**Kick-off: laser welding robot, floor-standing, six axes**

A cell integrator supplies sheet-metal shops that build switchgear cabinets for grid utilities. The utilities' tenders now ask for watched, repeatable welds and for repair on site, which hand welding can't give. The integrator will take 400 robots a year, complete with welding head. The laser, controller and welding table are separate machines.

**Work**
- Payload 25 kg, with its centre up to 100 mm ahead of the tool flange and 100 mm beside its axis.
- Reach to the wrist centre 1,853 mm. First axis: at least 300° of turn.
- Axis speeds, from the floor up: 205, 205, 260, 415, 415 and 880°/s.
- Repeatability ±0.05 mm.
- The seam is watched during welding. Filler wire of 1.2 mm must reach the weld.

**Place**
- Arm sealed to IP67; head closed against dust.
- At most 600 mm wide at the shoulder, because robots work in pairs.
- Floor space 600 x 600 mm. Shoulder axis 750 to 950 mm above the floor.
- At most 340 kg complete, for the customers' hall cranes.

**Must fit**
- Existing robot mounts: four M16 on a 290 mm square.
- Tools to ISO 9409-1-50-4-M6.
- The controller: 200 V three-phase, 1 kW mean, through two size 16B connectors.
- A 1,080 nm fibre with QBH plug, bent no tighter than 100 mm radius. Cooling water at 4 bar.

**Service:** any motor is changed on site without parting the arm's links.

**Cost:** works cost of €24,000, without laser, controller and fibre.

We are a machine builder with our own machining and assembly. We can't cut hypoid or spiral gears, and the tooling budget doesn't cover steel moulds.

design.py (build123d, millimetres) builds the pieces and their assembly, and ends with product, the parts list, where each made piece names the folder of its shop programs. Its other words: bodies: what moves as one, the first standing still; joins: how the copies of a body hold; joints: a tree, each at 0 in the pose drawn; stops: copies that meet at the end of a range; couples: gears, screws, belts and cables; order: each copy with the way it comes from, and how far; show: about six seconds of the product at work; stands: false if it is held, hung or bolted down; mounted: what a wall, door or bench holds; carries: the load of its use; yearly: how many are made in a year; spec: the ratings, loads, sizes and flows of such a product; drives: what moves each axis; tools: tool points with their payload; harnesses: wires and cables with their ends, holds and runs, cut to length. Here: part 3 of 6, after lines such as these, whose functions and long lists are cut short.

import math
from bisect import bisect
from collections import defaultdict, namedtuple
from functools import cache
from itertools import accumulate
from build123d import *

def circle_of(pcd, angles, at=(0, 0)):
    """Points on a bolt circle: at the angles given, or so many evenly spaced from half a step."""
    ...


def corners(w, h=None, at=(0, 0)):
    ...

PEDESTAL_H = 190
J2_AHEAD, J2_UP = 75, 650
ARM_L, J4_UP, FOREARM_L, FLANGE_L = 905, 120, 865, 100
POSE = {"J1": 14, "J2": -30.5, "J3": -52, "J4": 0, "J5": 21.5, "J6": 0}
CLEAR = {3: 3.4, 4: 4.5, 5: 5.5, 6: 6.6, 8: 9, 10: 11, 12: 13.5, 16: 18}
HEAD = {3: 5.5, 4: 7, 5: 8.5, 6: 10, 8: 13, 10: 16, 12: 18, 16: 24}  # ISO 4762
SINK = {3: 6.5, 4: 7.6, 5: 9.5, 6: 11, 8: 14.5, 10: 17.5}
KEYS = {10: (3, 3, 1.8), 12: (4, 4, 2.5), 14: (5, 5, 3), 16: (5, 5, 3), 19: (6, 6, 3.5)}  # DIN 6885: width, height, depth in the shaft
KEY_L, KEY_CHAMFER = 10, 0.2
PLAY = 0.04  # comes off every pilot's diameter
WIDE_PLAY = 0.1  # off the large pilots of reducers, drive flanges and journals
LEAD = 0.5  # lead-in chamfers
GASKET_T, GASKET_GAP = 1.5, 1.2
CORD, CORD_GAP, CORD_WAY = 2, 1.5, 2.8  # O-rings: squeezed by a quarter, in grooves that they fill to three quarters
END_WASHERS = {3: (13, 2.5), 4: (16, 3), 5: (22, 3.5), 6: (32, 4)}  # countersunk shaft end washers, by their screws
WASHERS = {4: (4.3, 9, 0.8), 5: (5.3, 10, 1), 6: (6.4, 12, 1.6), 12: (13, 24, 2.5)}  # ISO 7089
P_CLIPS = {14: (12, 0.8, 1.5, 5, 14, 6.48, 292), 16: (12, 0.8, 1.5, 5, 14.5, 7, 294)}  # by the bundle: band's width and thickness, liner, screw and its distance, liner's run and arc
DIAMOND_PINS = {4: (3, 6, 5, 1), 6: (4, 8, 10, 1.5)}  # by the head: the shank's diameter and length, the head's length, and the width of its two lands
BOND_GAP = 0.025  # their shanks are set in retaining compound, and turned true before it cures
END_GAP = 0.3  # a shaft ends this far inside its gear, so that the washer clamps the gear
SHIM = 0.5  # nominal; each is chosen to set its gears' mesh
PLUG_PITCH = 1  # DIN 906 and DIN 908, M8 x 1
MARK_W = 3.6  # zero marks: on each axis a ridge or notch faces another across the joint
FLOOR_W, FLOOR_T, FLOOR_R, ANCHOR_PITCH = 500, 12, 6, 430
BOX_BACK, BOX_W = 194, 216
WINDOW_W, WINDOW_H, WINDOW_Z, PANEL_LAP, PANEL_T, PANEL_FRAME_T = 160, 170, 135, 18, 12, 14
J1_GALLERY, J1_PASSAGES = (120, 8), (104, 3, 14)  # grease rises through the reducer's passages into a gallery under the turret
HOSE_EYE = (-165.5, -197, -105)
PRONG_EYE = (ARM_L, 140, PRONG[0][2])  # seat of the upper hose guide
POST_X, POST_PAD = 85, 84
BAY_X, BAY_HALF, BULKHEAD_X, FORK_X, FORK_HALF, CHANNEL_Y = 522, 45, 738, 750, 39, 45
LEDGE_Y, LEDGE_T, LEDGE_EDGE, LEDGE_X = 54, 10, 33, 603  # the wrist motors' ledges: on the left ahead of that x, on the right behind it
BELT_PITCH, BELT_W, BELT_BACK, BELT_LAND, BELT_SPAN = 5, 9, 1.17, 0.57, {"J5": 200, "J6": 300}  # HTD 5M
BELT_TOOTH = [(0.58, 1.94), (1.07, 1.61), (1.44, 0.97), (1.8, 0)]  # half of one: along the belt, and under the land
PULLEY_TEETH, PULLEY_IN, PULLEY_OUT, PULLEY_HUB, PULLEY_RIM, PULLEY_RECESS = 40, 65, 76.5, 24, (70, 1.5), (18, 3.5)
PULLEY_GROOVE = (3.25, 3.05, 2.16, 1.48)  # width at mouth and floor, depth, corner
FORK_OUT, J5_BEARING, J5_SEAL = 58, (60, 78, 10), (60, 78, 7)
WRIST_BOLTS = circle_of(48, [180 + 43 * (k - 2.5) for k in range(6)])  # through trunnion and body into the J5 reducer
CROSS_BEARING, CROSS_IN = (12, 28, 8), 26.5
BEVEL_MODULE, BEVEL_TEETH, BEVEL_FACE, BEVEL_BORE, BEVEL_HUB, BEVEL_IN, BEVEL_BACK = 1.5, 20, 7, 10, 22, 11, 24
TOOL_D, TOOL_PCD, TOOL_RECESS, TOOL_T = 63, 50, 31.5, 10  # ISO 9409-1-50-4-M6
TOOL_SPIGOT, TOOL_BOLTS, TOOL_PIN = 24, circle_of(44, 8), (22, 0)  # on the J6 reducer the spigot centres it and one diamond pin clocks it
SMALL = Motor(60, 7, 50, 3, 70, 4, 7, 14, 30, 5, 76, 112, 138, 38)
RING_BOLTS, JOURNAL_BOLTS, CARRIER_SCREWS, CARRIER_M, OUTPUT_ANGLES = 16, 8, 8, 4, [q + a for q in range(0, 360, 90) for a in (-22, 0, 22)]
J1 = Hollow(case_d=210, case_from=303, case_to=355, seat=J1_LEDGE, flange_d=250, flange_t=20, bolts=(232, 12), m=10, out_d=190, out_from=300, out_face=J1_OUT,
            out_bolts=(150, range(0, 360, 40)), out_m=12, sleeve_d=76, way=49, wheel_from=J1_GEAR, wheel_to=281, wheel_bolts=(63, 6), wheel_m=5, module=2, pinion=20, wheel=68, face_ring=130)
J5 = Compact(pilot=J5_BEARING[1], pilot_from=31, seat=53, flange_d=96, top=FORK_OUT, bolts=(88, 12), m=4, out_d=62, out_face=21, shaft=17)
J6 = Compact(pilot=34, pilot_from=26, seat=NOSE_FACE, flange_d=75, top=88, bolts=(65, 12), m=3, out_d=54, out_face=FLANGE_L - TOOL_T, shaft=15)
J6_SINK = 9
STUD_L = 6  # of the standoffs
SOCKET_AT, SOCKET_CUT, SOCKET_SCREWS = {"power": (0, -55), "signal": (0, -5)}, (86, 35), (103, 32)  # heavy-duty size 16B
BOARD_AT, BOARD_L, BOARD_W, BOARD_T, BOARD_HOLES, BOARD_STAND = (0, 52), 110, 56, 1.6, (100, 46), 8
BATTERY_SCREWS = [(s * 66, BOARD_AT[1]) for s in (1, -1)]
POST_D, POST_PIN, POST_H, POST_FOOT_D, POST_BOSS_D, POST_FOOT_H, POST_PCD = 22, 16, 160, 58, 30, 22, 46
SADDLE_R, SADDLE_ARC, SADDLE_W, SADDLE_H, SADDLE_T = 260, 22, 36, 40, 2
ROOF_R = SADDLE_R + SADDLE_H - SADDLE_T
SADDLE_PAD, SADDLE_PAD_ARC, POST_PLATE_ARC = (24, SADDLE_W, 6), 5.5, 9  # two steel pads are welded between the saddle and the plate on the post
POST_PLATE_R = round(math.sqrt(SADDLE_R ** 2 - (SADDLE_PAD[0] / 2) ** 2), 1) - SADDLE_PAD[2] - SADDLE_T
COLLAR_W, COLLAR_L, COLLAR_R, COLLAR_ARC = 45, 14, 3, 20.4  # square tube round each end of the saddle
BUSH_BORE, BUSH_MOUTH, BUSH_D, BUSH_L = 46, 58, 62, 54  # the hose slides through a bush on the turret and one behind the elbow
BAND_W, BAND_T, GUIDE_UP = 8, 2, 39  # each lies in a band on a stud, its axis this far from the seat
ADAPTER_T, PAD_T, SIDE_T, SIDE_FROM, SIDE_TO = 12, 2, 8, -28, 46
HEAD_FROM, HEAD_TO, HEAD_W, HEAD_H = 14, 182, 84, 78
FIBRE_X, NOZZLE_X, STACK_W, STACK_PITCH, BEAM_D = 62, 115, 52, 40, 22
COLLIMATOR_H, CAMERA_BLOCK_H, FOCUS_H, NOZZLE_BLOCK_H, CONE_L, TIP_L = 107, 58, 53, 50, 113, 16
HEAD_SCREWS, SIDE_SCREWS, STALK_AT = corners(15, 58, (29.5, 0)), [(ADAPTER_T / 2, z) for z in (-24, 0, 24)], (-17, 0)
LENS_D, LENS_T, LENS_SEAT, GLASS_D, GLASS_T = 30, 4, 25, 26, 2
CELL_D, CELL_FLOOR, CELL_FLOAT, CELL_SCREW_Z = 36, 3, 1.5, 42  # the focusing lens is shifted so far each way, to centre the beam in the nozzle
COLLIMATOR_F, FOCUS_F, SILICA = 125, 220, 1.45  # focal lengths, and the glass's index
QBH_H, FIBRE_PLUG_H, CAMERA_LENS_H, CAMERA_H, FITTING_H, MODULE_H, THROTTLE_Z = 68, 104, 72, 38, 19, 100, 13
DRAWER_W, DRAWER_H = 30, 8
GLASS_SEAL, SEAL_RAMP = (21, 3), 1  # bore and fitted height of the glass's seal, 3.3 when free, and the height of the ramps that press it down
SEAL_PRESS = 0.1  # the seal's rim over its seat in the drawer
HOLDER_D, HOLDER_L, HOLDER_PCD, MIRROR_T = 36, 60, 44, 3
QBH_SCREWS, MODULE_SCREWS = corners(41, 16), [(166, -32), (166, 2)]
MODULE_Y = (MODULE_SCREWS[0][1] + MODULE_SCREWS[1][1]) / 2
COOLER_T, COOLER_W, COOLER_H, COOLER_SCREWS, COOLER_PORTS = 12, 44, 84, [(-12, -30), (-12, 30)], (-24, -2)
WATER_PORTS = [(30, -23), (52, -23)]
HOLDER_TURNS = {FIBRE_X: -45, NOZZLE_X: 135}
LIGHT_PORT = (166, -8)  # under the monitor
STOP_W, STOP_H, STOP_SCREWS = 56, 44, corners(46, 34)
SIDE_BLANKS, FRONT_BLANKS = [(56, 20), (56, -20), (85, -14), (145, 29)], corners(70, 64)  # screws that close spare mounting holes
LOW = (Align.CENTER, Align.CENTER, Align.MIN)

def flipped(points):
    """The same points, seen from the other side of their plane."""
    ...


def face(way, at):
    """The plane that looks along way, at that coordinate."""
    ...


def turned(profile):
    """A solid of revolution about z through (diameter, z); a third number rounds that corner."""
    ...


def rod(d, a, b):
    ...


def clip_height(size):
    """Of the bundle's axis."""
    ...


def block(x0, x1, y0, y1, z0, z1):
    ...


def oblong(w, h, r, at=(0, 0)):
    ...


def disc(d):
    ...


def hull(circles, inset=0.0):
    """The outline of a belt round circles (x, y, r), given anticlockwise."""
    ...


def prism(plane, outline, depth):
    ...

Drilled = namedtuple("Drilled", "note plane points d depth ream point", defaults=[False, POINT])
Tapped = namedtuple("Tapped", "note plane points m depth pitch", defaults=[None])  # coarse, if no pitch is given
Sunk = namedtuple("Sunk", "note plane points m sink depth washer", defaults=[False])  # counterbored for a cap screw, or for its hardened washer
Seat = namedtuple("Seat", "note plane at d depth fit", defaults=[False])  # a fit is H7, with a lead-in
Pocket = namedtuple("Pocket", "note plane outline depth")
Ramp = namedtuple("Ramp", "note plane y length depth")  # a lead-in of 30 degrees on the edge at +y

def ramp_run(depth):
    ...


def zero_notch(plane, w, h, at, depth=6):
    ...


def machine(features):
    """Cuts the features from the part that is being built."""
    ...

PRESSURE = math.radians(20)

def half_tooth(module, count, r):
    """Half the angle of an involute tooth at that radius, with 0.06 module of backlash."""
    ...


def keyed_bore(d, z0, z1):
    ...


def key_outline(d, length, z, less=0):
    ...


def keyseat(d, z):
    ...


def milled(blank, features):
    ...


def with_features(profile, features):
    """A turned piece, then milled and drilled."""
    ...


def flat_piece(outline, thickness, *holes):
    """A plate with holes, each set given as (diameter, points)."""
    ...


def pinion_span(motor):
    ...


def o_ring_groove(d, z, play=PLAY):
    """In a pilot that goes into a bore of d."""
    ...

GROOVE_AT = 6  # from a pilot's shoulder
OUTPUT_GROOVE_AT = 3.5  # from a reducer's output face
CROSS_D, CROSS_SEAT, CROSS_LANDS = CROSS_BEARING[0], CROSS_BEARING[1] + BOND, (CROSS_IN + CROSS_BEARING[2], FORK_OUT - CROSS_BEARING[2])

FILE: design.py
PULLEY_SEAT, PULLEY_FLOOR, BEVEL_SEAT = FORK_OUT + 1, PULLEY_OUT - PULLEY_RECESS[1], BEVEL_BACK + SHIM
PULLEY_END = [(CROSS_D - 0.02, PULLEY_FLOOR - END_GAP - LEAD), (CROSS_D - 1, PULLEY_FLOOR - END_GAP), (0, PULLEY_FLOOR - END_GAP)]
BEVEL_END = [(0, BEVEL_IN + END_GAP), (BEVEL_BORE - 1, BEVEL_IN + END_GAP), (BEVEL_BORE - 0.02, BEVEL_IN + END_GAP + LEAD), (BEVEL_BORE - 0.02, BEVEL_SEAT), (J6.shaft, BEVEL_SEAT)]
PULLEY_KEY, BEVEL_KEY = (CROSS_D, PULLEY_SEAT + 6.5), (BEVEL_BORE, BEVEL_BACK - 6.5)
PULLEY_THREAD, BEVEL_THREAD = Tapped("end screw", face("+Z", PULLEY_END[-1][1]), [(0, 0)], 4, 11), Tapped("end screw", face("-Z", BEVEL_END[0][1]), [(0, 0)], 3, 9)
CROSS_SHAFT = [*BEVEL_END, (J6.shaft, CROSS_IN), (CROSS_D - 0.02, CROSS_IN), *PULLEY_END]


def cross_shaft_features():
    return [PULLEY_THREAD, BEVEL_THREAD, keyseat(*PULLEY_KEY), keyseat(*BEVEL_KEY)]


def make_cross_shaft():
    return with_features(CROSS_SHAFT, cross_shaft_features())


TOOL_FLANGE = [(0, J6.out_face - 2.5), (TOOL_SPIGOT - 1, J6.out_face - 2.5), (TOOL_SPIGOT - PLAY, J6.out_face - 2), (TOOL_SPIGOT - PLAY, J6.out_face), (TOOL_D, J6.out_face),
               (TOOL_D, FLANGE_L - LEAD), (TOOL_D - 1, FLANGE_L), (TOOL_RECESS + 1, FLANGE_L), (TOOL_RECESS, FLANGE_L - LEAD), (TOOL_RECESS, FLANGE_L - 6), (0, FLANGE_L - 6)]


def tool_flange_features():
    top = face("+Z", FLANGE_L)
    return [Sunk("reducer screws", top, TOOL_BOLTS, 4, 4.2, TOOL_T + 0.5), Drilled("reducer pin", top, [TOOL_PIN], DIAMOND_PINS[4][0], TOOL_T + 1.5, True),
            Tapped("tool screws", top, circle_of(TOOL_PCD, 4), 6, TOOL_T + 2), Drilled("tool dowel", top, [(0, TOOL_PCD / 2)], 6, 7, True),
            zero_notch(top, MARK_W, 6, (0, TOOL_D / 2 + 2), 3)]


def make_tool_flange():
    return with_features(TOOL_FLANGE, tool_flange_features())


# ================================================================ hose post: the saddle swivels to follow the hose
SWIVEL, FINGER_Z, POST_RING_Z = 30, 14, 5
POST_FOOT = [(POST_PIN, 0), (POST_FOOT_D, 0), (POST_FOOT_D, 6), (POST_BOSS_D, 6), (POST_BOSS_D, POST_FOOT_H), (POST_PIN + 2, POST_FOOT_H), (POST_PIN, POST_FOOT_H - 1)]
POST_TOP = POST_H - SADDLE_R + POST_PLATE_R - 0.25
POST = [(0, 1), (POST_PIN - 1, 1), (POST_PIN - PLAY, 1.5), *o_ring_groove(POST_PIN, POST_RING_Z), (POST_PIN - PLAY, POST_FOOT_H), (POST_D, POST_FOOT_H), (POST_D, POST_TOP), (0, POST_TOP)]


def post_foot_features():
    """The post's finger runs in the window, which ends the swivel and keeps the post in."""
    width = POST_BOSS_D * math.sin(math.radians(SWIVEL) + math.asin(6 / POST_BOSS_D))
    return [Drilled("screws", face("+Z", 6), circle_of(POST_PCD, 4), CLEAR[5], 6.2), Pocket("window", face("+Y", POST_BOSS_D / 2), oblong(round(width, 1), 7, 3.25, (0, -FINGER_Z)), 12)]


def make_post_foot():
    return with_features(POST_FOOT, post_foot_features())


def post_features():
    return [Drilled("finger", face("+Y", POST_PIN / 2), [(0, -FINGER_Z)], 6, 9.5)]


def make_hose_post():
    return with_features(POST, post_features())


def saddle_sector(height, thickness, radius=SADDLE_R, arc=SADDLE_ARC):
    with BuildPart() as part:
        with BuildSketch(Plane.YZ):
            with Locations((radius, 0)):
                Rectangle(height, thickness, align=(Align.MIN, Align.MIN))
        revolve(axis=Axis.Z, revolution_arc=2 * arc)
    return part.part


def make_saddle_floor():
    return saddle_sector(SADDLE_T, SADDLE_W)


def make_saddle_roof():
    """It closes the saddle, so that the hose slides through without a tie."""
    return saddle_sector(SADDLE_T, SADDLE_W, ROOF_R)


def make_saddle_side():
    return saddle_sector(SADDLE_H, SADDLE_T)


def make_saddle_collar():
    bore = COLLAR_W - 2 * SADDLE_T
    return flat_piece(oblong(COLLAR_W, COLLAR_W, COLLAR_R) - oblong(bore, bore, COLLAR_R - SADDLE_T), COLLAR_L)


def make_post_plate():
    return saddle_sector(SADDLE_T, SADDLE_W, POST_PLATE_R, POST_PLATE_ARC)


def make_saddle_pad():
    length, width, thickness = SADDLE_PAD
    return flat_piece(oblong(length, width, 2), thickness)


# ================================================================ welding head
def adapter_blank():
    with BuildPart() as plate:
        extrude(oblong(HEAD_W + 2 * PAD_T, HEAD_H, 2), ADAPTER_T)
        extrude(disc(TOOL_RECESS - PLAY), -5)
    return plate.part


def adapter_features():
    return [Sunk("flange screws", face("+Z", ADAPTER_T), circle_of(TOOL_PCD, 4), 6, 6.5, ADAPTER_T + 0.5), Drilled("dowel", face("-Z", 0), [(0, -TOOL_PCD / 2)], 6, 8, True),
            Tapped("side plate screws", face("-X", -HEAD_W / 2 - PAD_T), [(z, x) for x, z in SIDE_SCREWS], 5, 14)]


def make_head_adapter():
    return milled(adapter_blank(), adapter_features())


def side_plate_blank():
    return flat_piece(oblong(SIDE_TO - SIDE_FROM, HEAD_H, 5, ((SIDE_TO + SIDE_FROM) / 2, 0)), SIDE_T)


def side_plate_features():
    top = face("+Z", SIDE_T)
    return [Drilled("insulating sleeves", top, HEAD_SCREWS, 8.5, SIDE_T + 0.5), Drilled("adapter screws", top, SIDE_SCREWS, CLEAR[5], SIDE_T + 0.5), Tapped("stalk", top, [STALK_AT], 6, SIDE_T + 2)]


def make_head_side_plate():
    return milled(side_plate_blank(), side_plate_features())


def make_insulating_pad():
    return flat_piece(oblong(SIDE_TO - HEAD_FROM, HEAD_H, 2, ((SIDE_TO + HEAD_FROM) / 2, 0)), PAD_T, (CLEAR[6], HEAD_SCREWS))


def mirror_block_blank():
    return block(HEAD_FROM, HEAD_TO, -HEAD_W / 2, HEAD_W / 2, -HEAD_H / 2, HEAD_H / 2)


def mirror_block_features():
    top, bottom, left, front = face("+Z", HEAD_H / 2), face("-Z", -HEAD_H / 2), face("+Y", HEAD_W / 2), face("+X", HEAD_TO)
    right, gallery = face("-Y", -HEAD_W / 2), [(-WATER_PORTS[0][1], -20)]
    return [Drilled("beam way", top, [(FIBRE_X, 0), (NOZZLE_X, 0)], BEAM_D, HEAD_H / 2),
            Tapped("stack screws", top, [*corners(STACK_PITCH, at=(FIBRE_X, 0)), *corners(STACK_PITCH, at=(NOZZLE_X, 0)), *MODULE_SCREWS], 4, 12),
            Drilled("beam way", bottom, [(NOZZLE_X, 0)], BEAM_D, HEAD_H / 2 - 5), Tapped("stack screws", bottom, corners(STACK_PITCH, at=(NOZZLE_X, 0)), 4, 12),
            Tapped("water ports", bottom, flipped(WATER_PORTS), 6, 7), Drilled("water ways", bottom, flipped(WATER_PORTS), 5, 21),
            Tapped("gallery plug", face("-X", HEAD_FROM), gallery, 5, 7), Drilled("water gallery", face("-X", HEAD_FROM), gallery, 4.2, 45),
            *[Seat("mirror bore", left, (x, 0), HOLDER_D, HOLDER_L + 1, True) for x in (FIBRE_X, NOZZLE_X)],
            Tapped("holder screws", left, [p for x, turn in HOLDER_TURNS.items() for p in circle_of(HOLDER_PCD, [turn + 90, turn - 90], (x, 0))], 3, 8),
            Drilled("holder dowels", left, [circle_of(HOLDER_PCD, [turn], (x, 0))[0] for x, turn in HOLDER_TURNS.items()], 3, 7, True),
            Tapped("mounting screws", right, HEAD_SCREWS, 6, 10), Drilled("light port", top, [LIGHT_PORT], 5, HEAD_H / 2 - 3),
            *[f for plane, points in ((right, SIDE_BLANKS), (front, FRONT_BLANKS))
              for f in (*(Seat("spare hole", plane, p, SINK[3], 3) for p in points), Tapped("spare holes", plane.offset(-3), points, 3, 7))],
            Pocket("window recess", front, oblong(STOP_W, STOP_H, 4), 2), Tapped("beam stop screws", front.offset(-2), STOP_SCREWS, 3, 7),
            Drilled("cross way", front, [(0, 0)], BEAM_D + 2, HEAD_TO - FIBRE_X - 8)]


def make_mirror_block():
    return milled(mirror_block_blank(), mirror_block_features())


HOLDER = [(0, -HOLDER_L), (HOLDER_D - 1, -HOLDER_L), (HOLDER_D - PLAY, -HOLDER_L + LEAD), (HOLDER_D - PLAY, 0), (51, 0), (51, 4), (0, 4)]


def holder_features():
    end = face("-Z", -HOLDER_L)
    return [Pocket("mirror face", end, oblong(24, 56, 8.5, (12 - MIRROR_T, 0)), HOLDER_D), Pocket("back of the blade", end, oblong(24, 56, 8.5, (-16 - MIRROR_T, 0)), HOLDER_D),
            Seat("sight hole", face("+X", -MIRROR_T), (0, -HEAD_W / 2), 24, 4.5), Drilled("screws", face("+Z", 4), circle_of(HOLDER_PCD, 2), CLEAR[3], 4.5),
            Drilled("dowel", face("+Z", 4), circle_of(HOLDER_PCD, [0]), 3, 5.5, True)]  # it sets the mirror's 45 degrees


def make_mirror_holder():
    return with_features(HOLDER, holder_features())


def stack_blank(height):
    return flat_piece(oblong(STACK_W, STACK_W, 5), height)


def drawer_features(top):
    return [Pocket("drawer way", face("+Z", top), oblong(DRAWER_W, 2 * DRAWER_W, 4.5, (0, -DRAWER_W / 2)), DRAWER_H), Tapped("drawer screw", face("-Y", -STACK_W / 2), [(0, top - DRAWER_H - 5)], 3, 7)]

def collimator_features():
    top = face("+Z", COLLIMATOR_H)
    return [Drilled("beam way", top, [(0, 0)], BEAM_D, COLLIMATOR_H - LENS_SEAT + 1), Seat("lens seat", face("-Z", 0), (0, 0), LENS_D, LENS_SEAT, True),
            Sunk("screws", top, corners(STACK_PITCH), 4, COLLIMATOR_H - 30, COLLIMATOR_H - 29), Drilled("screw holes", face("-Z", 0), corners(STACK_PITCH), CLEAR[4], 30),
            Tapped("socket screws", top, QBH_SCREWS, 3, 8), *drawer_features(COLLIMATOR_H),
            Pocket("label recess", face("-Y", -STACK_W / 2), oblong(11, 70, 5, (6, 45)), 1.5),
            Tapped("cooler screws", face("-X", -STACK_W / 2), [(-y, z + 50) for y, z in COOLER_SCREWS], 4, 9.5)]


def make_collimator_block():
    return milled(stack_blank(COLLIMATOR_H), collimator_features())


def camera_block_features():
    top = face("+Z", CAMERA_BLOCK_H)
    return [Tapped("lens thread", top, [(0, 0)], 24, 11), Drilled("sight way", top, [(0, 0)], 22.5, CAMERA_BLOCK_H + 0.5),
            Sunk("screws", top, corners(STACK_PITCH), 4, CAMERA_BLOCK_H - 30, CAMERA_BLOCK_H - 29), Drilled("screw holes", face("-Z", 0), corners(STACK_PITCH), CLEAR[4], 30)]


def make_camera_block():
    return milled(stack_blank(CAMERA_BLOCK_H), camera_block_features())


CELL_FACES = [Plane((*p, CELL_SCREW_Z), z_dir=p) for p in circle_of(STACK_W, [0, 90, 180, 270])]


def focus_block_features():
    top, bottom = face("+Z", FOCUS_H), face("-Z", 0)
    return [Seat("lens cell room", top, (0, 0), CELL_D + 2 * CELL_FLOAT, LENS_SEAT + CELL_FLOOR),
            Seat("beam way", bottom, (0, 0), BEAM_D, FOCUS_H - LENS_SEAT - CELL_FLOOR + 1, True), Ramp("lead-in for the drawer's seal", bottom, STACK_W / 2, STACK_W, SEAL_RAMP),
            Drilled("screw holes", top, corners(STACK_PITCH), 5, FOCUS_H + 0.5), *[Tapped("centring screw", plane, [(0, 0)], 4, 8.5) for plane in CELL_FACES],
            *[Pocket("label recess", face("-Y", -STACK_W / 2), oblong(16, 28, 4.5, (s * 12, FOCUS_H / 2 - 6)), 1) for s in (1, -1)]]


def make_focus_block():
    return milled(stack_blank(FOCUS_H), focus_block_features())


GAS_Z = 22


def nozzle_block_features():
    bottom = face("-Z", 0)
    return [Tapped("nozzle thread", bottom, [(0, 0)], 24, 13), Drilled("beam way", bottom, [(0, 0)], 22.5, NOZZLE_BLOCK_H - DRAWER_H + 0.5),
            Sunk("screws", bottom, corners(STACK_PITCH), 4, NOZZLE_BLOCK_H - 8, NOZZLE_BLOCK_H + 0.5), *drawer_features(NOZZLE_BLOCK_H),
            Tapped("gas port", face("+X", STACK_W / 2), [(0, GAS_Z)], 6, 18)]


def make_nozzle_block():
    return milled(stack_blank(NOZZLE_BLOCK_H), nozzle_block_features())


def drawer_blank():
    w, front = DRAWER_W - 0.3, -STACK_W / 2
    with BuildPart() as drawer:
        extrude(oblong(w, w / 2 - front + 5, 4.5, (0, (w / 2 + front - 5) / 2)), DRAWER_H - 0.1)
        extrude(drawer.faces().sort_by(Axis.Z)[0], 10)
        add(block(-w, w, front, w, -10, 0), mode=Mode.SUBTRACT)
    return drawer.part


def drawer_piece_features():
    """The seat holds the glass and its seal, which slides under the block above and presses glass and drawer on their seats."""
    top = face("+Z", DRAWER_H - 0.1)
    return [Seat("glass seat", top, (0, 0), GLASS_D, GLASS_T + GLASS_SEAL[1] - 0.1, True), Seat("beam way", top, (0, 0), 20, DRAWER_H + 0.5), Drilled("screw", face("-Y", -STACK_W / 2 - 5), [(0, -5)], CLEAR[3], 5.5)]


def make_glass_drawer():
    return milled(drawer_blank(), drawer_piece_features())


def cooler_blank():
    return flat_piece(oblong(COOLER_W, COOLER_H, 2), COOLER_T)


def cooler_features():
    side, end = face("-X", -COOLER_W / 2), face("+Y", COOLER_H / 2)
    ports, cross = [(y, COOLER_T / 2) for y in COOLER_PORTS], [(0, -COOLER_T / 2)]
    return [Drilled("screws", face("+Z", COOLER_T), [(-y, z) for y, z in COOLER_SCREWS], CLEAR[4], COOLER_T + 0.5), Tapped("ports", side, ports, 6, 7),
            Drilled("water ways", side, ports, 5, COOLER_W / 2 + 3), Tapped("plug", end, cross, 5, 7), Drilled("cross way", end, cross, 4.2, 44)]


def make_cooling_block():
    return milled(cooler_blank(), cooler_features())


CONE = [(10, -CONE_L), (15, -CONE_L), (15, -70), (25, -70), (32, -8), (46, -8), (46, 0), (21.5, 0), (21.5, 3), (24, 3), (24, 9), (22, 10), (16, 10), (16, -55), (11, -55.9),
        (11, -85), (9, -85.4), (9, -CONE_L + 10), (10, -CONE_L + 10)]
TIP = [(5, -TIP_L), (7, -TIP_L), (14, -5), (14, 0), (8.4, 0), (8.4, 2), (10, 2), (10, 7.3), (8.6, 8), (5, 8)]


def make_nozzle_cone():
    return turned(CONE)


def make_nozzle_tip():
    return turned(TIP)


SPACER_L = LENS_SEAT - LENS_T - CORD_GAP  # an O-ring presses the lens on its seat
LENS_SPACER = [(LENS_D - 5, 0), (LENS_D - 0.06, 0), (LENS_D - 0.06, SPACER_L), (LENS_D - 5, SPACER_L)]


def make_lens_spacer():
    return turned(LENS_SPACER)


LENS_CELL = [(BEAM_D + 2, -CELL_FLOOR), (CELL_D, -CELL_FLOOR), (CELL_D, LENS_SEAT - 0.5), (LENS_D + 1, LENS_SEAT - 0.5), (LENS_D, LENS_SEAT - 1), (LENS_D, 0), (BEAM_D + 2, 0)]


def make_lens_cell():
    return turned(LENS_CELL)


def make_beam_stop():
    """It takes the few watts that pass the splitter, and gives them to the cooled block."""
    return flat_piece(oblong(STOP_W - 0.6, STOP_H - 0.6, 4), 2, (CLEAR[3], STOP_SCREWS))


# ================================================================ bought parts
@cache
def make_screw(m, length):
    """ISO 4762."""
    with BuildPart() as screw:
        add(turned([(0, -length), (m - 1, -length), (m, -length + 0.5), (m, 0), (HEAD[m], 0), (HEAD[m], 0.9 * m), (0.9 * HEAD[m], m), (0, m)]))
        with BuildSketch(Plane.XY.offset(m)):
            RegularPolygon({3: 2.5, 4: 3, 5: 4, 6: 5, 8: 6, 10: 8, 12: 10, 16: 14}[m] / 2, 6, major_radius=False)
        extrude(amount=-0.55 * m, mode=Mode.SUBTRACT)
    return screw.part


def make_countersunk_screw(m, length):
    """ISO 10642."""
    with BuildPart() as screw:
        add(turned([(0, -length), (0.8 * m, -length), (m, 0.1 * m - length), (m, -0.62 * m), (2.24 * m, 0), (0, 0)]))
        with BuildSketch():
            RegularPolygon({3: 2, 4: 2.5, 5: 3, 6: 4}[m] / 2, 6, major_radius=False)
        extrude(amount=-0.44 * m, mode=Mode.SUBTRACT)
    return screw.part


def make_end_washer(m):
    d, t = END_WASHERS[m]
    return turned([(CLEAR[m], 0), (d, 0), (d, t - LEAD), (d - 1, t), (2.24 * m, t), (CLEAR[m], t - (2.24 * m - CLEAR[m]) / 2)])


def make_ring(bore, outside, width):
    return turned([(bore, 0), (outside, 0), (outside, width), (bore, width)])


def make_dowel(d, length):
    return turned([(0, 0), (d - 0.6, 0), (d, 0.6), (d, length - 0.6), (d - 0.6, length), (0, length)])


def make_diamond_pin(d):
    """Its shank goes in up to the shoulder on z = 0. Its head fills a blind hole and bears only along y, so that it clocks a piece that a spigot or dowel on the x axis centres."""
    hole, length, head, land = DIAMOND_PINS[d]
    with BuildPart() as pin:
        shank = [(0, -length), (hole - 0.6, -length), (hole - BOND_GAP, 0.6 - length), (hole - BOND_GAP, 0)]
        add(turned([*shank, (d - PLAY / 2, 0), (d - PLAY / 2, head - 1), (d - 2 * LEAD, head), (0, head)]))
        with BuildSketch():
            with PolarLocations(0, 2):
                Polygon((0.35 * d, 0), (land / 2, -d / 2), (d, -d / 2), (d, d / 2), (land / 2, d / 2), align=None)
        extrude(amount=head, mode=Mode.SUBTRACT)
    return pin.part


def make_grooved_pin(d, length):
    """ISO 8740; the ridges beside its three grooves are squeezed into the hole."""
    with BuildPart() as pin:
        add(make_dowel(d, length))
        with BuildSketch(Plane.XY.offset(1)):
            with PolarLocations(0.43 * d + 0.1, 3):
                Circle(0.07 * d)
        extrude(amount=length - 2)
    return pin.part


def raceway(bore, outside, width, gap=0):
    land = bore + 0.32 * (outside - bore)
    return [(land + gap, 0.25 * width), (bore + 0.2 * (outside - bore) + gap, width / 2), (land + gap, 0.75 * width)]


def make_inner_ring(bore, outside, width):
    track = raceway(bore, outside, width)
    return turned([(bore, 0), (track[0][0], 0), *track, (track[0][0], width), (bore, width)])


def make_outer_ring(bore, outside, width):
    """With the balls and their cage as one band."""
    track, lip = raceway(bore, outside, width, 0.2), bore + 0.68 * (outside - bore)
    return turned([(track[0][0], 0.3), (lip, 0.3), (lip, 0), (outside, 0), (outside, width), (lip, width), (lip, width - 0.3), (track[0][0], width - 0.3), *track[::-1]])


def make_seal(shaft, bore, width):
    """A lip seal; its open side looks along +z. Its rubber case, 0.3 over the bore, and its lip are drawn as fitted."""
    return turned([(shaft + 2, 0), (bore, 0), (bore, width), (bore - 2.5, width), (bore - 2.5, 1.5), (shaft + 4, 1.5), (shaft + 3, 0.85 * width), (shaft, 0.85 * width), (shaft, 0.6 * width)])


def make_o_ring(bore):
    with BuildPart() as ring:
        Torus((bore + CORD) / 2, CORD / 2)
    return ring.part


def make_key(d):
    with BuildPart() as key:
        with BuildSketch():
            SlotOverall(KEY_L, KEYS[d][0])
        extrude(amount=KEYS[d][1])
        chamfer(key.faces().sort_by(Axis.Z)[0].edges() + key.faces().sort_by(Axis.Z)[-1].edges(), KEY_CHAMFER)
    return key.part


def make_plug(m, length, head=0):
    with BuildPart() as plug:
        add(turned([(0, -length), (m - 1, -length), (m, -length + 0.5), (m, 0), *([(m + 4, 0), (m + 4, head)] if head else []), (0, head)]))
        with BuildSketch(Plane.XY.offset(head)):
            RegularPolygon(m / 4, 6, major_radius=False)
        extrude(amount=-3, mode=Mode.SUBTRACT)
    return plug.part


def make_anchor():
    """Stud, washer and nut; the part in the floor is left off."""
    with BuildPart() as anchor:
        add(turned([(0, -FLOOR_T), (12, -FLOOR_T), (12, 0), (24, 0), (24, 2.5), (12, 2.5), (12, 23), (10, 24), (0, 24)]))
        with BuildSketch(Plane.XY.offset(2.5)):
            RegularPolygon(9, 6, major_radius=False)
        extrude(amount=10.8)
    return anchor.part


def make_eye_bolt():
    """DIN 580 M12."""
    with BuildPart() as bolt:
        add(turned([(0, -20.5), (10, -20.5), (12, -19.5), (12, 0), (30, 0), (30, 4.5), (7, 10), (0, 10)]))
        with Locations(Location((0, 0, 26.5), (90, 0, 0))):
            Torus(21, 5.4)
    return bolt.part


def make_hose_guide():
    with BuildPart() as guide:
        add(turned([(0, -10), (7, -10), (8, -9.5), (8, 0), (16, 0), (16, 3), (7, 4), (7, 7), (0, 7)]))
        with BuildSketch(Plane.YZ):
            with Locations((0, GUIDE_UP)):
                Circle(BUSH_D / 2 + BAND_T)
                Circle(BUSH_D / 2, mode=Mode.SUBTRACT)
        extrude(amount=BAND_W / 2, both=True)
    return guide.part


def make_guide_bush():
    """Its bore flares toward both mouths."""
    mouths = [(s * BUSH_L / 2, GUIDE_UP + BUSH_MOUTH / 2) for s in (1, -1)]
    with BuildPart() as bush:
        with BuildSketch(Plane.XZ):
            with BuildLine():
                ThreePointArc(mouths[0], (0, GUIDE_UP + BUSH_BORE / 2), mouths[1])
                Polyline(mouths[0], *[(x, GUIDE_UP + BUSH_D / 2) for x, _ in mouths], mouths[1])
            make_face()
        revolve(axis=Axis((0, 0, GUIDE_UP), (1, 0, 0)))
    return bush.part


def make_p_clip_band(size):
    w, t, liner, m, reach, *_ = P_CLIPS[size]
    r, bend, axis, upper, end = size / 2 + liner + t / 2, 1.5 + t / 2, clip_height(size), 1.5 * t + 0.2, reach + w / 2
    fall = math.asin((axis - upper - bend) / (r + bend))
    knee = (r + bend) * math.cos(fall)
    with BuildPart() as band:
        with BuildLine(Plane.XZ) as path:
            Line((end, t / 2), (0, t / 2))
            CenterArc((0, axis), r, -90, -270 - math.degrees(fall))
            CenterArc((knee, upper + bend), bend, 180 - math.degrees(fall), 90 + math.degrees(fall))
            Line((knee, upper), (end, upper))
        with BuildSketch(Plane((end, 0, t / 2), (0, 1, 0), (-1, 0, 0))):
            Rectangle(w, t)
        sweep(path=path.line)
        with Locations((reach, 0)):
            Cylinder(WASHERS[m][0] / 2, 10, mode=Mode.SUBTRACT)
        fillet(band.edges().filter_by(Axis.Z).group_by(Axis.X)[-1], 0.4 * w)
    return band.part


def make_p_clip_liner(size):
    w, t, rubber, _, _, run, arc = P_CLIPS[size]
    with BuildPart() as liner:
        with BuildSketch(Plane.YZ) as channel:  # it grips the band's edges
            with Locations((0, (t + rubber - 0.8) / 2)):
                Rectangle(w + 2.4, t + rubber + 0.8)
            with Locations((0, t / 2)):
                Rectangle(w + 0.1, t + 0.1, mode=Mode.SUBTRACT)
            with Locations((0, -0.5)):
                Rectangle(w - 4, 1.2, mode=Mode.SUBTRACT)
        extrude(amount=run)
        revolve(channel.sketch, Axis((0, 0, clip_height(size)), (0, 1, 0)), arc)
        split(bisect_by=Plane.XY)
    return liner.part


def motor_section(s):
    """Square, with the corners cut back so that a key reaches the flange screws."""
    across = s.pcd - HEAD[s.m] - 2
    return (oblong(s.square, s.square, s.corner) & Rot(0, 0, 45) * oblong(across, across, 1)).face()


def make_stator(s):
    with BuildPart() as stator:
        extrude(oblong(s.square, s.square, s.corner), -s.flange)
        extrude(motor_section(s), s.stator, dir=(0, 0, -1))
        extrude(disc(s.pilot - PLAY), s.pilot_h)
        add(turned([(0, -s.stator), (0.55 * s.square + 1, -s.stator), (0.55 * s.square + 1, -s.flange - 3), (s.shaft + 4.06, -s.flange - 3), (s.shaft + 4.06, s.pilot_h), (0, s.pilot_h)]), mode=Mode.SUBTRACT)
        add([rod(CLEAR[s.m], (*p, 0), (*p, -s.flange)) for p in circle_of(s.pcd, 4)], mode=Mode.SUBTRACT)
    return stator.part


def make_rotor(s):
    """Shaft, magnets and key."""
    shoulder, drum = s.pilot_h + 1, 0.55 * s.square
    with BuildPart() as rotor:
        add(turned([(0, -s.brake), (s.shaft, -s.brake), (s.shaft, -s.stator + 0.2), (drum, -s.stator + 0.2), (drum, -s.flange - 3.2), (s.shaft + 4, -s.flange - 3.2), (s.shaft + 4, shoulder),
                    (s.shaft - 0.02, shoulder), (s.shaft - 0.02, s.shaft_l - LEAD), (s.shaft - 1, s.shaft_l), (s.end_m, s.shaft_l), (s.end_m, s.shaft_l - 3.5 * s.end_m), (0, s.shaft_l - 3.5 * s.end_m)]))
        add(prism(face("+X", s.shaft / 2 - KEYS[s.shaft][2]), key_outline(s.shaft, s.shaft_l - shoulder - 4, (s.shaft_l + shoulder) / 2, 0.02), KEYS[s.shaft][1]))
    return rotor.part


def motor_sockets(s):
    """The mouths of the power socket and of the encoder socket, and the way they look: on the small motor's side, on the others' backs."""
    if s is SMALL:
        return [(s.square / 2 + 1, k * 7, -s.stator - 8) for k in (1, -1)], (1, 0, 0)
    return [(k * (s.cap + s.square) / 4, 0, -s.brake - 4) for k in (1, -1)], (0, 0, -1)


def make_brake(s):
    with BuildPart() as brake:
        extrude(Pos(0, 0, -s.brake) * motor_section(s), s.brake - s.stator, dir=(0, 0, 1))
        add(block(s.cap / 2, s.square / 2 + 1, -13, 13, -s.stator - 2, -s.stator - 14) if s is SMALL else block(s.cap / 2 + 1, s.square / 2, -9, 9, -s.brake, -s.brake - 4))
        add(rod(s.shaft + 0.06, (0, 0, 0), (0, 0, -s.brake)), mode=Mode.SUBTRACT)
    return brake.part


def make_encoder(s):
    with BuildPart() as encoder:
        add(turned([(0, -s.length), (s.cap - 2, -s.length, 4), (s.cap, -s.brake), (s.shaft + 2, -s.brake), (s.shaft + 2, -s.brake - 2), (0, -s.brake - 2)]))
        if s is not SMALL:
            add(block(-s.cap / 2 + 4, -s.square / 2, -9, 9, -s.brake, -s.brake - 4))
    return encoder.part


def make_reducer_case(j):
    profile = [(j.out_d + 0.1, j.case_front), (j.bore - 2, j.case_front), (j.bore - WIDE_PLAY, j.case_front + 1), *o_ring_groove(j.bore, j.web_out - GROOVE_AT, WIDE_PLAY), (j.bore - WIDE_PLAY, j.web_out),
               (j.flange_d, j.web_out), (j.flange_d, j.web_out + j.flange_t), (j.out_d + 0.1, j.web_out + j.flange_t), *main_bearing(j.out_d + 0.1, j.web_in, 0.05)[::-1]]
    return with_features(profile, [Drilled("bolts", face("+Z", j.web_out + j.flange_t), circle_of(j.pcd, RING_BOLTS), CLEAR[j.m], j.flange_t + 1)])


def main_bearing(d, z, gap=0, rise=8):
    """A reducer's preloaded angular contact pair, drawn as one rib in its groove."""
    return [(d, z - 6 - gap), (d + rise, z - 2 - gap), (d + rise, z + 2 + gap), (d, z + 6 + gap)]


def make_reducer_output(j):
    way = j.input_seal[0] + 2
    profile = [(way, j.out_face), (j.out_d - 1, j.out_face), (j.out_d - PLAY, j.out_face + LEAD), *o_ring_groove(j.out_d, j.out_face + OUTPUT_GROOVE_AT),
               *main_bearing(j.out_d - PLAY, j.web_in), (j.out_d - PLAY, j.back), (0, j.back), (0, j.back - 4), (way, j.back - 4)]
    return with_features(profile, [Tapped("bolts", face("-Z", j.out_face), circle_of(j.out_pcd, OUTPUT_ANGLES), j.out_m, 20),
                                   Tapped("grease in and out", face("+Z", j.back), reducer_ports(j), 8, 11, PLUG_PITCH)])


def reducer_ports(j):
    return circle_of(j.out_d / 2, 2)


def input_gear_end(j):
    return j.motor.shaft_l + 30


def make_reducer_input(j):
    s, d = j.motor, j.input_seal[0]
    with BuildPart() as gear:
        add(turned([(CLEAR[s.end_m], s.pilot_h + 1), (d, s.pilot_h + 1), (d, s.shaft_l + 4), (d - 8, s.shaft_l + 12), (d - 8, input_gear_end(j)), (CLEAR[s.end_m], input_gear_end(j))]))
        add(keyed_bore(s.shaft, 0, s.shaft_l + 1), mode=Mode.SUBTRACT)
    return gear.part


def make_hollow_case(j):
    d, top = j.case_d - WIDE_PLAY, j.seat + j.flange_t
    groove = o_ring_groove(j.case_d, j.seat - GROOVE_AT, WIDE_PLAY) if j is J1 else []
    profile = [(j.out_d + 0.1, j.case_from), (d - 1, j.case_from), (d, j.case_from + LEAD), *groove, (d, j.seat), (j.flange_d, j.seat), (j.flange_d, top), (d, top), (d, j.case_to),
               (j.out_d + 0.1, j.case_to), *main_bearing(j.out_d + 0.1, j.seat + 10, 0.05)[::-1]]
    return with_features(profile, [Drilled("bolts", face("+Z", top), circle_of(*j.bolts), CLEAR[j.m], j.flange_t + 1)])


def make_hollow_output(j):
    profile = [(j.sleeve_d + 0.1, j.out_from), (j.out_d - WIDE_PLAY, j.out_from), *main_bearing(j.out_d - WIDE_PLAY, j.seat + 10), *o_ring_groove(j.out_d, j.out_face - OUTPUT_GROOVE_AT, WIDE_PLAY),
               (j.out_d - WIDE_PLAY, j.out_face - LEAD), (j.out_d - 1, j.out_face), (j.sleeve_d + 0.1, j.out_face), *main_bearing(j.sleeve_d + 0.1, j.seat + 10, 0.05)[::-1]]
    top = face("+Z", j.out_face)
    passages = [Drilled("grease passages", top, circle_of(*J1_PASSAGES[:2]), J1_PASSAGES[2], j.out_face - j.out_from + 1)] if j is J1 else []  # past its cranks and discs
    return with_features(profile, [Tapped("bolts", top, circle_of(*j.out_bolts), j.out_m, 21), *passages])


def make_hollow_input(j):
    d = j.sleeve_d - PLAY
    profile = [(j.way, j.wheel_to), (d, j.wheel_to), *main_bearing(d, j.seat + 10), (d, j.out_face - 3), (j.way, j.out_face - 3)]
    return with_features(profile, [Tapped("bolts", face("-Z", j.wheel_to), circle_of(*j.wheel_bolts), j.wheel_m, 12)])


def make_j5_reducer_case():
    j, back = J5, J5.top - 4
    profile = [(j.out_d + 0.1, j.pilot_from), (j.pilot - 1, j.pilot_from), (j.pilot - PLAY, j.pilot_from + LEAD), *o_ring_groove(j.pilot, j.seat - GROOVE_AT), (j.pilot - PLAY, j.seat),
               (j.flange_d, j.seat), (j.flange_d, j.top), (j.shaft + 0.1, j.top), (j.shaft + 0.1, back), (j.out_d + 0.1, back), *main_bearing(j.out_d + 0.1, FORK_HALF, 0.05)[::-1]]
    return with_features(profile, [Drilled("bolts", face("+Z", j.top), circle_of(*j.bolts), CLEAR[j.m], j.top - j.seat + 1)])


def make_j5_reducer_output():
    j, back, floor = J5, J5.top - 4.2, J5.out_face + 7
    profile = [(0, j.out_face), (j.out_d - 1, j.out_face), (j.out_d - PLAY, j.out_face + LEAD), *o_ring_groove(j.out_d, j.out_face + OUTPUT_GROOVE_AT), *main_bearing(j.out_d - PLAY, FORK_HALF),
               (j.out_d - PLAY, back), (j.shaft + 0.1, back), *main_bearing(j.shaft + 0.1, FORK_HALF, 0.05)[::-1], (j.shaft + 0.1, floor), (0, floor)]
    return with_features(profile, [Tapped("bolts", face("-Z", j.out_face), WRIST_BOLTS, 6, 13)])


def make_j5_reducer_input():
    """A wrist reducer's input shaft runs in the reducer's own bearings and seal."""
    start = J5.out_face + 7.2
    profile = [(0, start), (J5.shaft, start), *main_bearing(J5.shaft, FORK_HALF), (J5.shaft, PULLEY_SEAT), (CROSS_D - 0.02, PULLEY_SEAT), *PULLEY_END]
    return with_features(profile, [PULLEY_THREAD, keyseat(*PULLEY_KEY)])


J6_FLOOR, J6_MIDDLE = J6.seat + 7, J6.top - 15


def make_j6_reducer_case():
    """Its zero mark is scribed when the arm is mastered."""
    j, top = J6, face("+Z", J6.top)
    profile = [(j.shaft + 0.1, j.pilot_from), (j.pilot - 1, j.pilot_from), (j.pilot - PLAY, j.pilot_from + LEAD), *o_ring_groove(j.pilot, j.seat - GROOVE_AT), (j.pilot - PLAY, j.seat),
               (j.flange_d, j.seat), (j.flange_d, j.top - LEAD), (j.flange_d - 1, j.top), (j.out_d + 0.1, j.top), *main_bearing(j.out_d + 0.1, J6_MIDDLE, 0.05, 4)[::-1],
               (j.out_d + 0.1, J6_FLOOR), (j.shaft + 0.1, J6_FLOOR)]
    return with_features(profile, [Sunk("bolts", top, circle_of(*j.bolts), j.m, J6_SINK, j.top - j.seat + 1), zero_notch(top, MARK_W, 6, (0, j.flange_d / 2 + 2))])


def make_j6_reducer_output():
    j, back, recess, front = J6, J6_FLOOR + 0.2, J6.out_face - 3, face("+Z", J6.out_face)
    profile = [(j.shaft + 0.1, back), (j.out_d - PLAY, back), *main_bearing(j.out_d - PLAY, J6_MIDDLE, 0, 4), (j.out_d - PLAY, j.out_face), (TOOL_SPIGOT, j.out_face), (TOOL_SPIGOT, recess),
               (0, recess), (0, recess - 3), (j.shaft + 0.1, recess - 3), *main_bearing(j.shaft + 0.1, J6_MIDDLE, 0.05)[::-1]]
    return with_features(profile, [Tapped("bolts", front, TOOL_BOLTS, 4, 8), Drilled("pin", front, [TOOL_PIN], 4, 5)])


def make_j6_reducer_input():
    end = J6.out_face - 6.2
    return with_features([*BEVEL_END, *main_bearing(J6.shaft, J6_MIDDLE), (J6.shaft, end), (0, end)], [BEVEL_THREAD, keyseat(*BEVEL_KEY)])


def make_bevel_gear():
    """A mitre gear with its apex on the origin and a tooth on +x; its gaps are those of the spur gear on its back cone."""
    m, count = BEVEL_MODULE, BEVEL_TEETH * math.sqrt(2)
    cone = m * count / 2
    toe, base = 1 - BEVEL_FACE / cone, cone * math.cos(PRESSURE)
    on = lambda share, high: (math.sqrt(2) * share * (cone + high), share * (cone - high) / math.sqrt(2))
    gap = [(r * math.cos(a) - cone, r * math.sin(a)) for r in (cone - 1.25 * m, base, cone - 0.4 * m, cone, cone + 0.6 * m, cone + 1.2 * m) for a in [math.pi / count - half_tooth(m, count, r)]]
    with BuildPart() as space:
        for share in (toe - 0.1, 1.1):
            with BuildSketch(Plane(Vector(1, 0, 1).normalized() * share * cone, (1, 0, -1), (1, 0, 1))):
                Polygon(*[(share * u, share * v) for u, v in flipped(gap) + gap[::-1]], align=None)
        loft(ruled=True)
    with BuildPart() as gear:
        heel = on(1, -2 * m)
        add(turned([(0, BEVEL_IN), (2 * (toe * m * BEVEL_TEETH - BEVEL_IN), BEVEL_IN), on(toe, m), on(1, m), heel, (BEVEL_HUB, heel[1]), (BEVEL_HUB, BEVEL_BACK), (0, BEVEL_BACK)]))
        add([Rot(0, 0, (k + 0.5) * 360 / BEVEL_TEETH) * space.part for k in range(BEVEL_TEETH)], mode=Mode.SUBTRACT)
        add(keyed_bore(BEVEL_BORE, 0, BEVEL_BACK), mode=Mode.SUBTRACT)
    return gear.part


PULLEY_R, BELT_Y = PULLEY_TEETH * BELT_PITCH / math.tau, (PULLEY_IN + PULLEY_OUT) / 2
SET_SCREWS = {0: SMALL.shaft / 2 + KEYS[SMALL.shaft][1] - KEYS[SMALL.shaft][2], 90: SMALL.shaft / 2}  # angle, and radius of the tip: one on the key, one on the shaft


def pulley(seat):
    """The toothed rim, and a hub that reaches to the shaft's shoulder."""
    (mouth, floor, depth, corner), r = PULLEY_GROOVE, PULLEY_R - BELT_LAND
    with BuildSketch() as groove:
        Polygon((0.3, mouth / 2), (-depth, floor / 2), (-depth, -floor / 2), (0.3, -mouth / 2), align=None)
        fillet(groove.vertices().sort_by(Axis.X)[:2], corner)
    with BuildPart() as part:
        with BuildSketch(Plane.XY.offset(PULLEY_IN)):
            Circle(r)
            with PolarLocations(r, PULLEY_TEETH):
                add(groove.sketch, mode=Mode.SUBTRACT)
        extrude(amount=PULLEY_OUT - PULLEY_IN)
        add(rod(PULLEY_HUB, (0, 0, seat), (0, 0, PULLEY_IN)))
    return part.part


def make_wrist_pulley():
    with BuildPart() as part:
        add(pulley(PULLEY_SEAT))
        add([rod(PULLEY_RECESS[0], (0, 0, PULLEY_FLOOR), (0, 0, PULLEY_OUT)), keyed_bore(CROSS_D, PULLEY_SEAT, PULLEY_FLOOR)], mode=Mode.SUBTRACT)
    return part.part


def make_motor_pulley():
    seat, (d, t) = LEDGE_Y + pinion_span(SMALL)[0], PULLEY_RIM
    with BuildPart() as part:
        add([pulley(seat), *(rod(d, (0, 0, z), (0, 0, z + t)) for z in (PULLEY_IN - t, PULLEY_OUT))])
        add(keyed_bore(SMALL.shaft, seat, PULLEY_OUT + t), mode=Mode.SUBTRACT)
        add([Rot(0, 0, a) * rod(4, (5, 0, BELT_Y), (PULLEY_R, 0, BELT_Y)) for a in SET_SCREWS], mode=Mode.SUBTRACT)
    return part.part


def make_belt(span):
    """Round two equal pulleys, the first on the origin."""
    half = span + math.pi * PULLEY_R

    def spot(along, out):
        back, s = divmod(along % (2 * half), half)
        turn = max(s - span, 0) / PULLEY_R
        x, y = min(s, span) + (PULLEY_R + out) * math.sin(turn), (PULLEY_R + out) * math.cos(turn)
        return (span - x, -y) if back else (x, y)
    tooth = [(-u, v) for u, v in BELT_TOOTH[::-1]] + BELT_TOOTH
    with BuildPart() as belt:
        with BuildSketch(Plane.XY.offset(BELT_Y - BELT_W / 2)):
            add(hull([(x, 0, PULLEY_R + BELT_BACK) for x in (0, span)]))
            Polygon(*[spot(k * BELT_PITCH + u, -BELT_LAND - v) for k in range(round(2 * half / BELT_PITCH)) for u, v in tooth][::-1], align=None, mode=Mode.SUBTRACT)
        extrude(amount=BELT_W)
    return belt.part


def make_socket():
    """A heavy-duty bulkhead housing, size 16B, with its insert and locking pegs."""
    with BuildPart() as socket:
        add(flat_piece(oblong(113, 43, 4), 4, (CLEAR[4], corners(*SOCKET_SCREWS))))
        extrude(oblong(93, 43, 5), 29)
        extrude(oblong(SOCKET_CUT[0] - 2, SOCKET_CUT[1] - 2, 2), -12)
        extrude(Pos(0, 0, 29) * oblong(84, 34, 2), -12, mode=Mode.SUBTRACT)
        add([rod(6, (s * 44, 0, 18), (s * 53, 0, 18)) for s in (1, -1)])
    return socket.part


def make_battery_box():
    with BuildPart() as box:
        add(flat_piece(oblong(144, 58, 5), 4, (CLEAR[4], [(u, 0) for u, _ in BATTERY_SCREWS])))
        extrude(oblong(118, 54, 6), 24)
        fillet(box.faces().sort_by(Axis.Z)[-1].edges(), 3)
        extrude(Pos(0, 0, 18) * (oblong(120, 56, 7) - oblong(117, 53, 5.5)), 0.5, mode=Mode.SUBTRACT)  # the lid's seam
        add([rod(9, (s * 48, 0, 24), (s * 48, 0, 28)) for s in (1, -1)])  # its thumb screws
        add(rod(9, (0, 22, 0), (0, 22, -PANEL_T - 1)))  # its leads come through here
    return box.part


STANDOFF_M = 3  # both threads, major diameter
STANDOFF_PITCH = 0.5  # thread pitch
STANDOFF_L = BOARD_STAND  # length of the hexagon, the height that it gives
STANDOFF_STUD = STUD_L  # stud length
STANDOFF_AF = 5.5  # width across flats
STANDOFF_DEPTH = 6  # female thread depth


def make_standoff():
    up, down = (Align.CENTER, Align.CENTER, Align.MIN), (Align.CENTER, Align.CENTER, Align.MAX)
    with BuildPart() as standoff:
        Cylinder(0.59 * STANDOFF_AF, STANDOFF_L, align=up)
        chamfer(standoff.edges().filter_by(GeomType.CIRCLE), 0.08 * STANDOFF_AF)  # turned ends, which cut the hexagon's corners
        with BuildSketch():
            RegularPolygon(STANDOFF_AF / 2, 6, major_radius=False, rotation=30)
        extrude(amount=STANDOFF_L, mode=Mode.INTERSECT)
        with Locations((0, 0, STANDOFF_L)):
            Cylinder(STANDOFF_M / 2, STANDOFF_DEPTH, align=down, mode=Mode.SUBTRACT)  # female thread, at its major diameter
        Cylinder(STANDOFF_M / 2 - 0.65 * STANDOFF_PITCH, 1.5 * STANDOFF_PITCH, align=down)  # undercut
        with Locations((0, 0, -1.5 * STANDOFF_PITCH)):
            Cylinder(STANDOFF_M / 2, STANDOFF_STUD - 1.5 * STANDOFF_PITCH, align=down)  # stud
        chamfer(standoff.edges().group_by(Axis.Z)[0], 0.6 * STANDOFF_PITCH)
    return standoff.part


def make_sleeve():
    return turned([(6.2, -SIDE_T), (8.3, -SIDE_T), (8.3, 0), (12, 0), (12, 1.5), (6.2, 1.5)])


def lens_crown(focal):
    radius = focal * (SILICA - 1)
    return LENS_T + radius - math.sqrt(radius ** 2 - 12 ** 2)


def back_focus(focal):
    """From a plano-convex lens's flat face."""
    return round(focal - lens_crown(focal) / SILICA, 1)


def make_lens(focal):
    with BuildPart() as lens:
        with BuildSketch(Plane.XZ):
            with BuildLine():
                Polyline((0, lens_crown(focal)), (0, 0), (LENS_D / 2 - 0.03, 0), (LENS_D / 2 - 0.03, LENS_T), (12, LENS_T))
                RadiusArc((12, LENS_T), (0, lens_crown(focal)), -focal * (SILICA - 1))
            make_face()
        revolve(axis=Axis.Z)
    return lens.part


def make_glass(d, thickness):
    return flat_piece(disc(d - 0.06), thickness)


def make_glass_seal():
    """A stiff PTFE jacket with a bevelled lip, round a stainless spring; drawn solid and as fitted."""
    bore, height = GLASS_SEAL
    rim = GLASS_D + SEAL_PRESS
    return turned([(bore, 0), (rim - 0.6, 0), (rim, 0.5), (rim, height - 0.4), (GLASS_D - 1.2, height), (BEAM_D + 1.4, height), (bore, height - 0.7)])


FIBRE_END = LENS_SEAT + back_focus(COLLIMATOR_F) - COLLIMATOR_H - QBH_H  # in the collimator's focus; from the socket's mouth
FOCUS = Vector(NOZZLE_X, 0, -HEAD_H / 2 - LENS_SEAT - back_focus(FOCUS_F))  # the weld spot, 10 under the nozzle
PLUG_STUBS = [((0, 0, 58), (20, 0, 58)), ((0, 0, 58), (8, 15, 82))]  # water out and in


def make_fibre_socket():
    """QBH receiver, with its dust cap on a tether."""
    with BuildPart() as socket:
        add(turned([(16, LEAD), (16 + 2 * ramp_run(LEAD), 0), (51 - 2 * ramp_run(SEAL_RAMP), 0), (51, SEAL_RAMP),
                    (51, 6), (34, 6), (34, 18), (38, 18), (38, 27), (34, 27), (34, 29), (38, 29), (38, 58), (34, 62), (34, QBH_H), (16, QBH_H)]))
        add([rod(CLEAR[3], (*p, 0), (*p, 6)) for p in QBH_SCREWS], mode=Mode.SUBTRACT)
        add([rod(4, (-12, -10, 52), (-34, -22, 84)), rod(32, (-38, -16, 90), (-34, -28, 90))])
    return socket.part


def make_fibre_plug():
    with BuildPart() as plug:
        add(turned([(0, FIBRE_END), (15.9, FIBRE_END), (15.9, 0), (20, 0), (20, 44), (23, 44), (23, 70), (17, 74), (15, FIBRE_PLUG_H), (0, FIBRE_PLUG_H)]))
        add([rod(8, a, b) for a, b in PLUG_STUBS])
    return plug.part


def make_camera_lens():
    return turned([(0, -8), (24, -8), (24, 0), (38, 0), (38, 24), (41, 24), (41, 44), (38, 44), (38, CAMERA_LENS_H), (25.4, CAMERA_LENS_H), (25.4, CAMERA_LENS_H + 4), (0, CAMERA_LENS_H + 4)])


def make_camera():
    with BuildPart() as camera:
        extrude(oblong(44, 44, 4), CAMERA_H)
        Cylinder(12.7, 6, align=LOW, mode=Mode.SUBTRACT)  # C mount
        add([rod(11, (-8, 0, CAMERA_H), (-8, 0, CAMERA_H + 10)), rod(16, (11, 0, CAMERA_H), (11, 0, CAMERA_H + 22))])
    return camera.part


def make_monitor_module():
    with BuildPart() as module:
        extrude(oblong(32, 54, 3), MODULE_H)
        add(rod(14, (0, 0, MODULE_H), (0, 0, MODULE_H + 8)))
        machine([Sunk("screws", face("+Z", MODULE_H), [(0, 17), (0, -17)], 4, MODULE_H - 30, MODULE_H + 1),
                 Seat("photodiode", face("-Z", 0), (0, MODULE_Y - LIGHT_PORT[1]), 5, 3)])
    return module.part


def make_fitting():
    with BuildPart() as fitting:
        add(turned([(3, -5), (6, -5), (6, 0), (11, 0), (11, FITTING_H - 3), (9, FITTING_H - 3), (12, FITTING_H - 1.5), (12, FITTING_H), (6, FITTING_H), (6, 6), (3, 6)]))
        with BuildSketch():
            RegularPolygon(6, 6, major_radius=False)
            Circle(4, mode=Mode.SUBTRACT)
        extrude(amount=6)
    return fitting.part

def make_gas_throttle():
    """A needle valve with a knob; its body swivels on the stud, and the tube goes in from +x."""
    with BuildPart() as valve:
        add(turned([(0, -5), (6, -5), (6, 0), (11, 0), (11, 5), (15, 5), (15, 21), (9, 21), (9, 24), (4, 24), (4, 27), (10, 27), (10, 33), (0, 33)]))
        with BuildSketch():
            RegularPolygon(6, 6, major_radius=False)
        extrude(amount=4)
        add(rod(12, (0, 0, THROTTLE_Z), (FITTING_H, 0, THROTTLE_Z)))
        add([rod(3, (0, 0, -5), (0, 0, THROTTLE_Z)), rod(6, (-3, 0, THROTTLE_Z), (FITTING_H, 0, THROTTLE_Z))], mode=Mode.SUBTRACT)
    return valve.part


STALK_ROOT = Vector(STALK_AT[0], -HEAD_W / 2 - PAD_T - SIDE_T, STALK_AT[1])
STALK = [STALK_ROOT + (0, -20, 0), Vector(16, -84, -98), Vector(32, -80, -94), Vector(74, -76, -187), Vector(108, -66, -178)]
GUIDE_WAY = (STALK[4] - FOCUS).normalized()
GUIDE_TIP = FOCUS + GUIDE_WAY * 18  # the wire sticks out this far to the weld spot


def make_stalk():
    """Two tubes on ball joints, drawn as locked by their one knob."""
    with BuildPart() as stalk:
        add([rod(6, STALK_ROOT + (0, 7, 0), STALK_ROOT), rod(18, STALK_ROOT, STALK_ROOT + (0, -5, 0)), rod(8, STALK_ROOT, STALK[0])])
        add([rod(13, STALK[0], STALK[1]), rod(12, STALK[2], STALK[3]), rod(20, STALK[1] + (STALK[1] - STALK[2]) * 0.6, STALK[2] + (STALK[2] - STALK[1]) * 0.6)])
        with Locations(STALK[0], STALK[3]):
            Sphere(9)
    return stalk.part


def make_stalk_knob():
    with BuildPart() as knob:
        Cylinder(7, 10, align=LOW)
        with BuildSketch(Plane.XY.offset(10)):
            Circle(17)
            with PolarLocations(21, 5):
                Circle(8, mode=Mode.SUBTRACT)
        extrude(amount=12)
    return knob.part


def make_stalk_clamp():
    with BuildPart() as clamp:
        add([rod(11, STALK[3] + (STALK[4] - STALK[3]).normalized() * 9, STALK[4]), rod(20, STALK[4] - GUIDE_WAY * 10, STALK[4] + GUIDE_WAY * 10)])
        add(rod(10, STALK[4] - GUIDE_WAY * 15, STALK[4] + GUIDE_WAY * 15), mode=Mode.SUBTRACT)
    return clamp.part


GUIDE_L = 135


def make_wire_guide():
    return turned([(1.6, 0), (3, 0), (6, 14), (6, 30), (8, 30), (8, 85), (10, 85), (10, GUIDE_L), (1.6, GUIDE_L)])


# ================================================================ where each copy sits, on which body, and in what order it goes in
BASE_FRAME = Pos(0, 0, PEDESTAL_H)
J1_FRAME = BASE_FRAME * Rot(0, 0, POSE["J1"])
TURRET_FRAME = J1_FRAME * Pos(J2_AHEAD, 0, J2_UP)
ARM_FRAME = TURRET_FRAME * Rot(0, POSE["J2"] - 90, 0)
PRONG_FRAME = ARM_FRAME * Pos(ARM_L, 0, 0)
J3_FRAME = PRONG_FRAME * Rot(0, 90 - POSE["J3"], 0)
ELBOW_FRAME = J3_FRAME * Pos(0, 0, J4_UP)
FORE_FRAME = ELBOW_FRAME * Rot(POSE["J4"], 0, 0)
WRIST_FRAME = FORE_FRAME * Pos(FOREARM_L, 0, 0) * Rot(0, -POSE["J5"], 0)
SPINDLE_FRAME = WRIST_FRAME * Rot(POSE["J6"], 0, 0)
TOOL_FRAME = SPINDLE_FRAME * Pos(FLANGE_L, 0, 0)
PANEL_FRAME = BASE_FRAME * face("-X", -BOX_BACK).location * Pos(0, WINDOW_Z, GASKET_GAP)
POST_FRAME = ELBOW_FRAME * Pos(POST_X, 0, POST_PAD)
GUIDES = [TURRET_FRAME * Plane(HOSE_EYE, (0, 0, 1), (-1, 0, 0)).location, ARM_FRAME * Pos(*PRONG_EYE)]  # the hose's two guides, x along it

PLACES, BODIES, PIECES, JOINS, JOINTS, STOPS, COUPLES, MOTORS, STEPS = defaultdict(list), defaultdict(list), {}, [], [], [], [], {}, [[]]
EARTHS, CLIPS = {}, {}


def point(frame, *p):
    return [round(v, 3) for v in (frame * Pos(*p)).position]


def way(frame, *v):
    return [round(k, 6) for k in (frame * Pos(*(v or (0, 0, 1)))).position - frame.position]


def up(z):
    return Pos(0, 0, z)


def place(name, body, *frames):
    """Notes copies of a piece, and gives their names."""
    names = [f"{name}-{len(PLACES[name]) + k + 1}" for k in range(len(frames))]
    PLACES[name] += frames
    BODIES[body] += names
    return names


def put(names, frame=None, travel=100, side=(0, 0, 1)):
    """A step of the assembly: the copies come in from that side of the frame."""
    STEPS[-1].append({"put": list(names), **({"from": way(frame, *side), "travel": travel} if frame is not None else {})})
    return names[0]
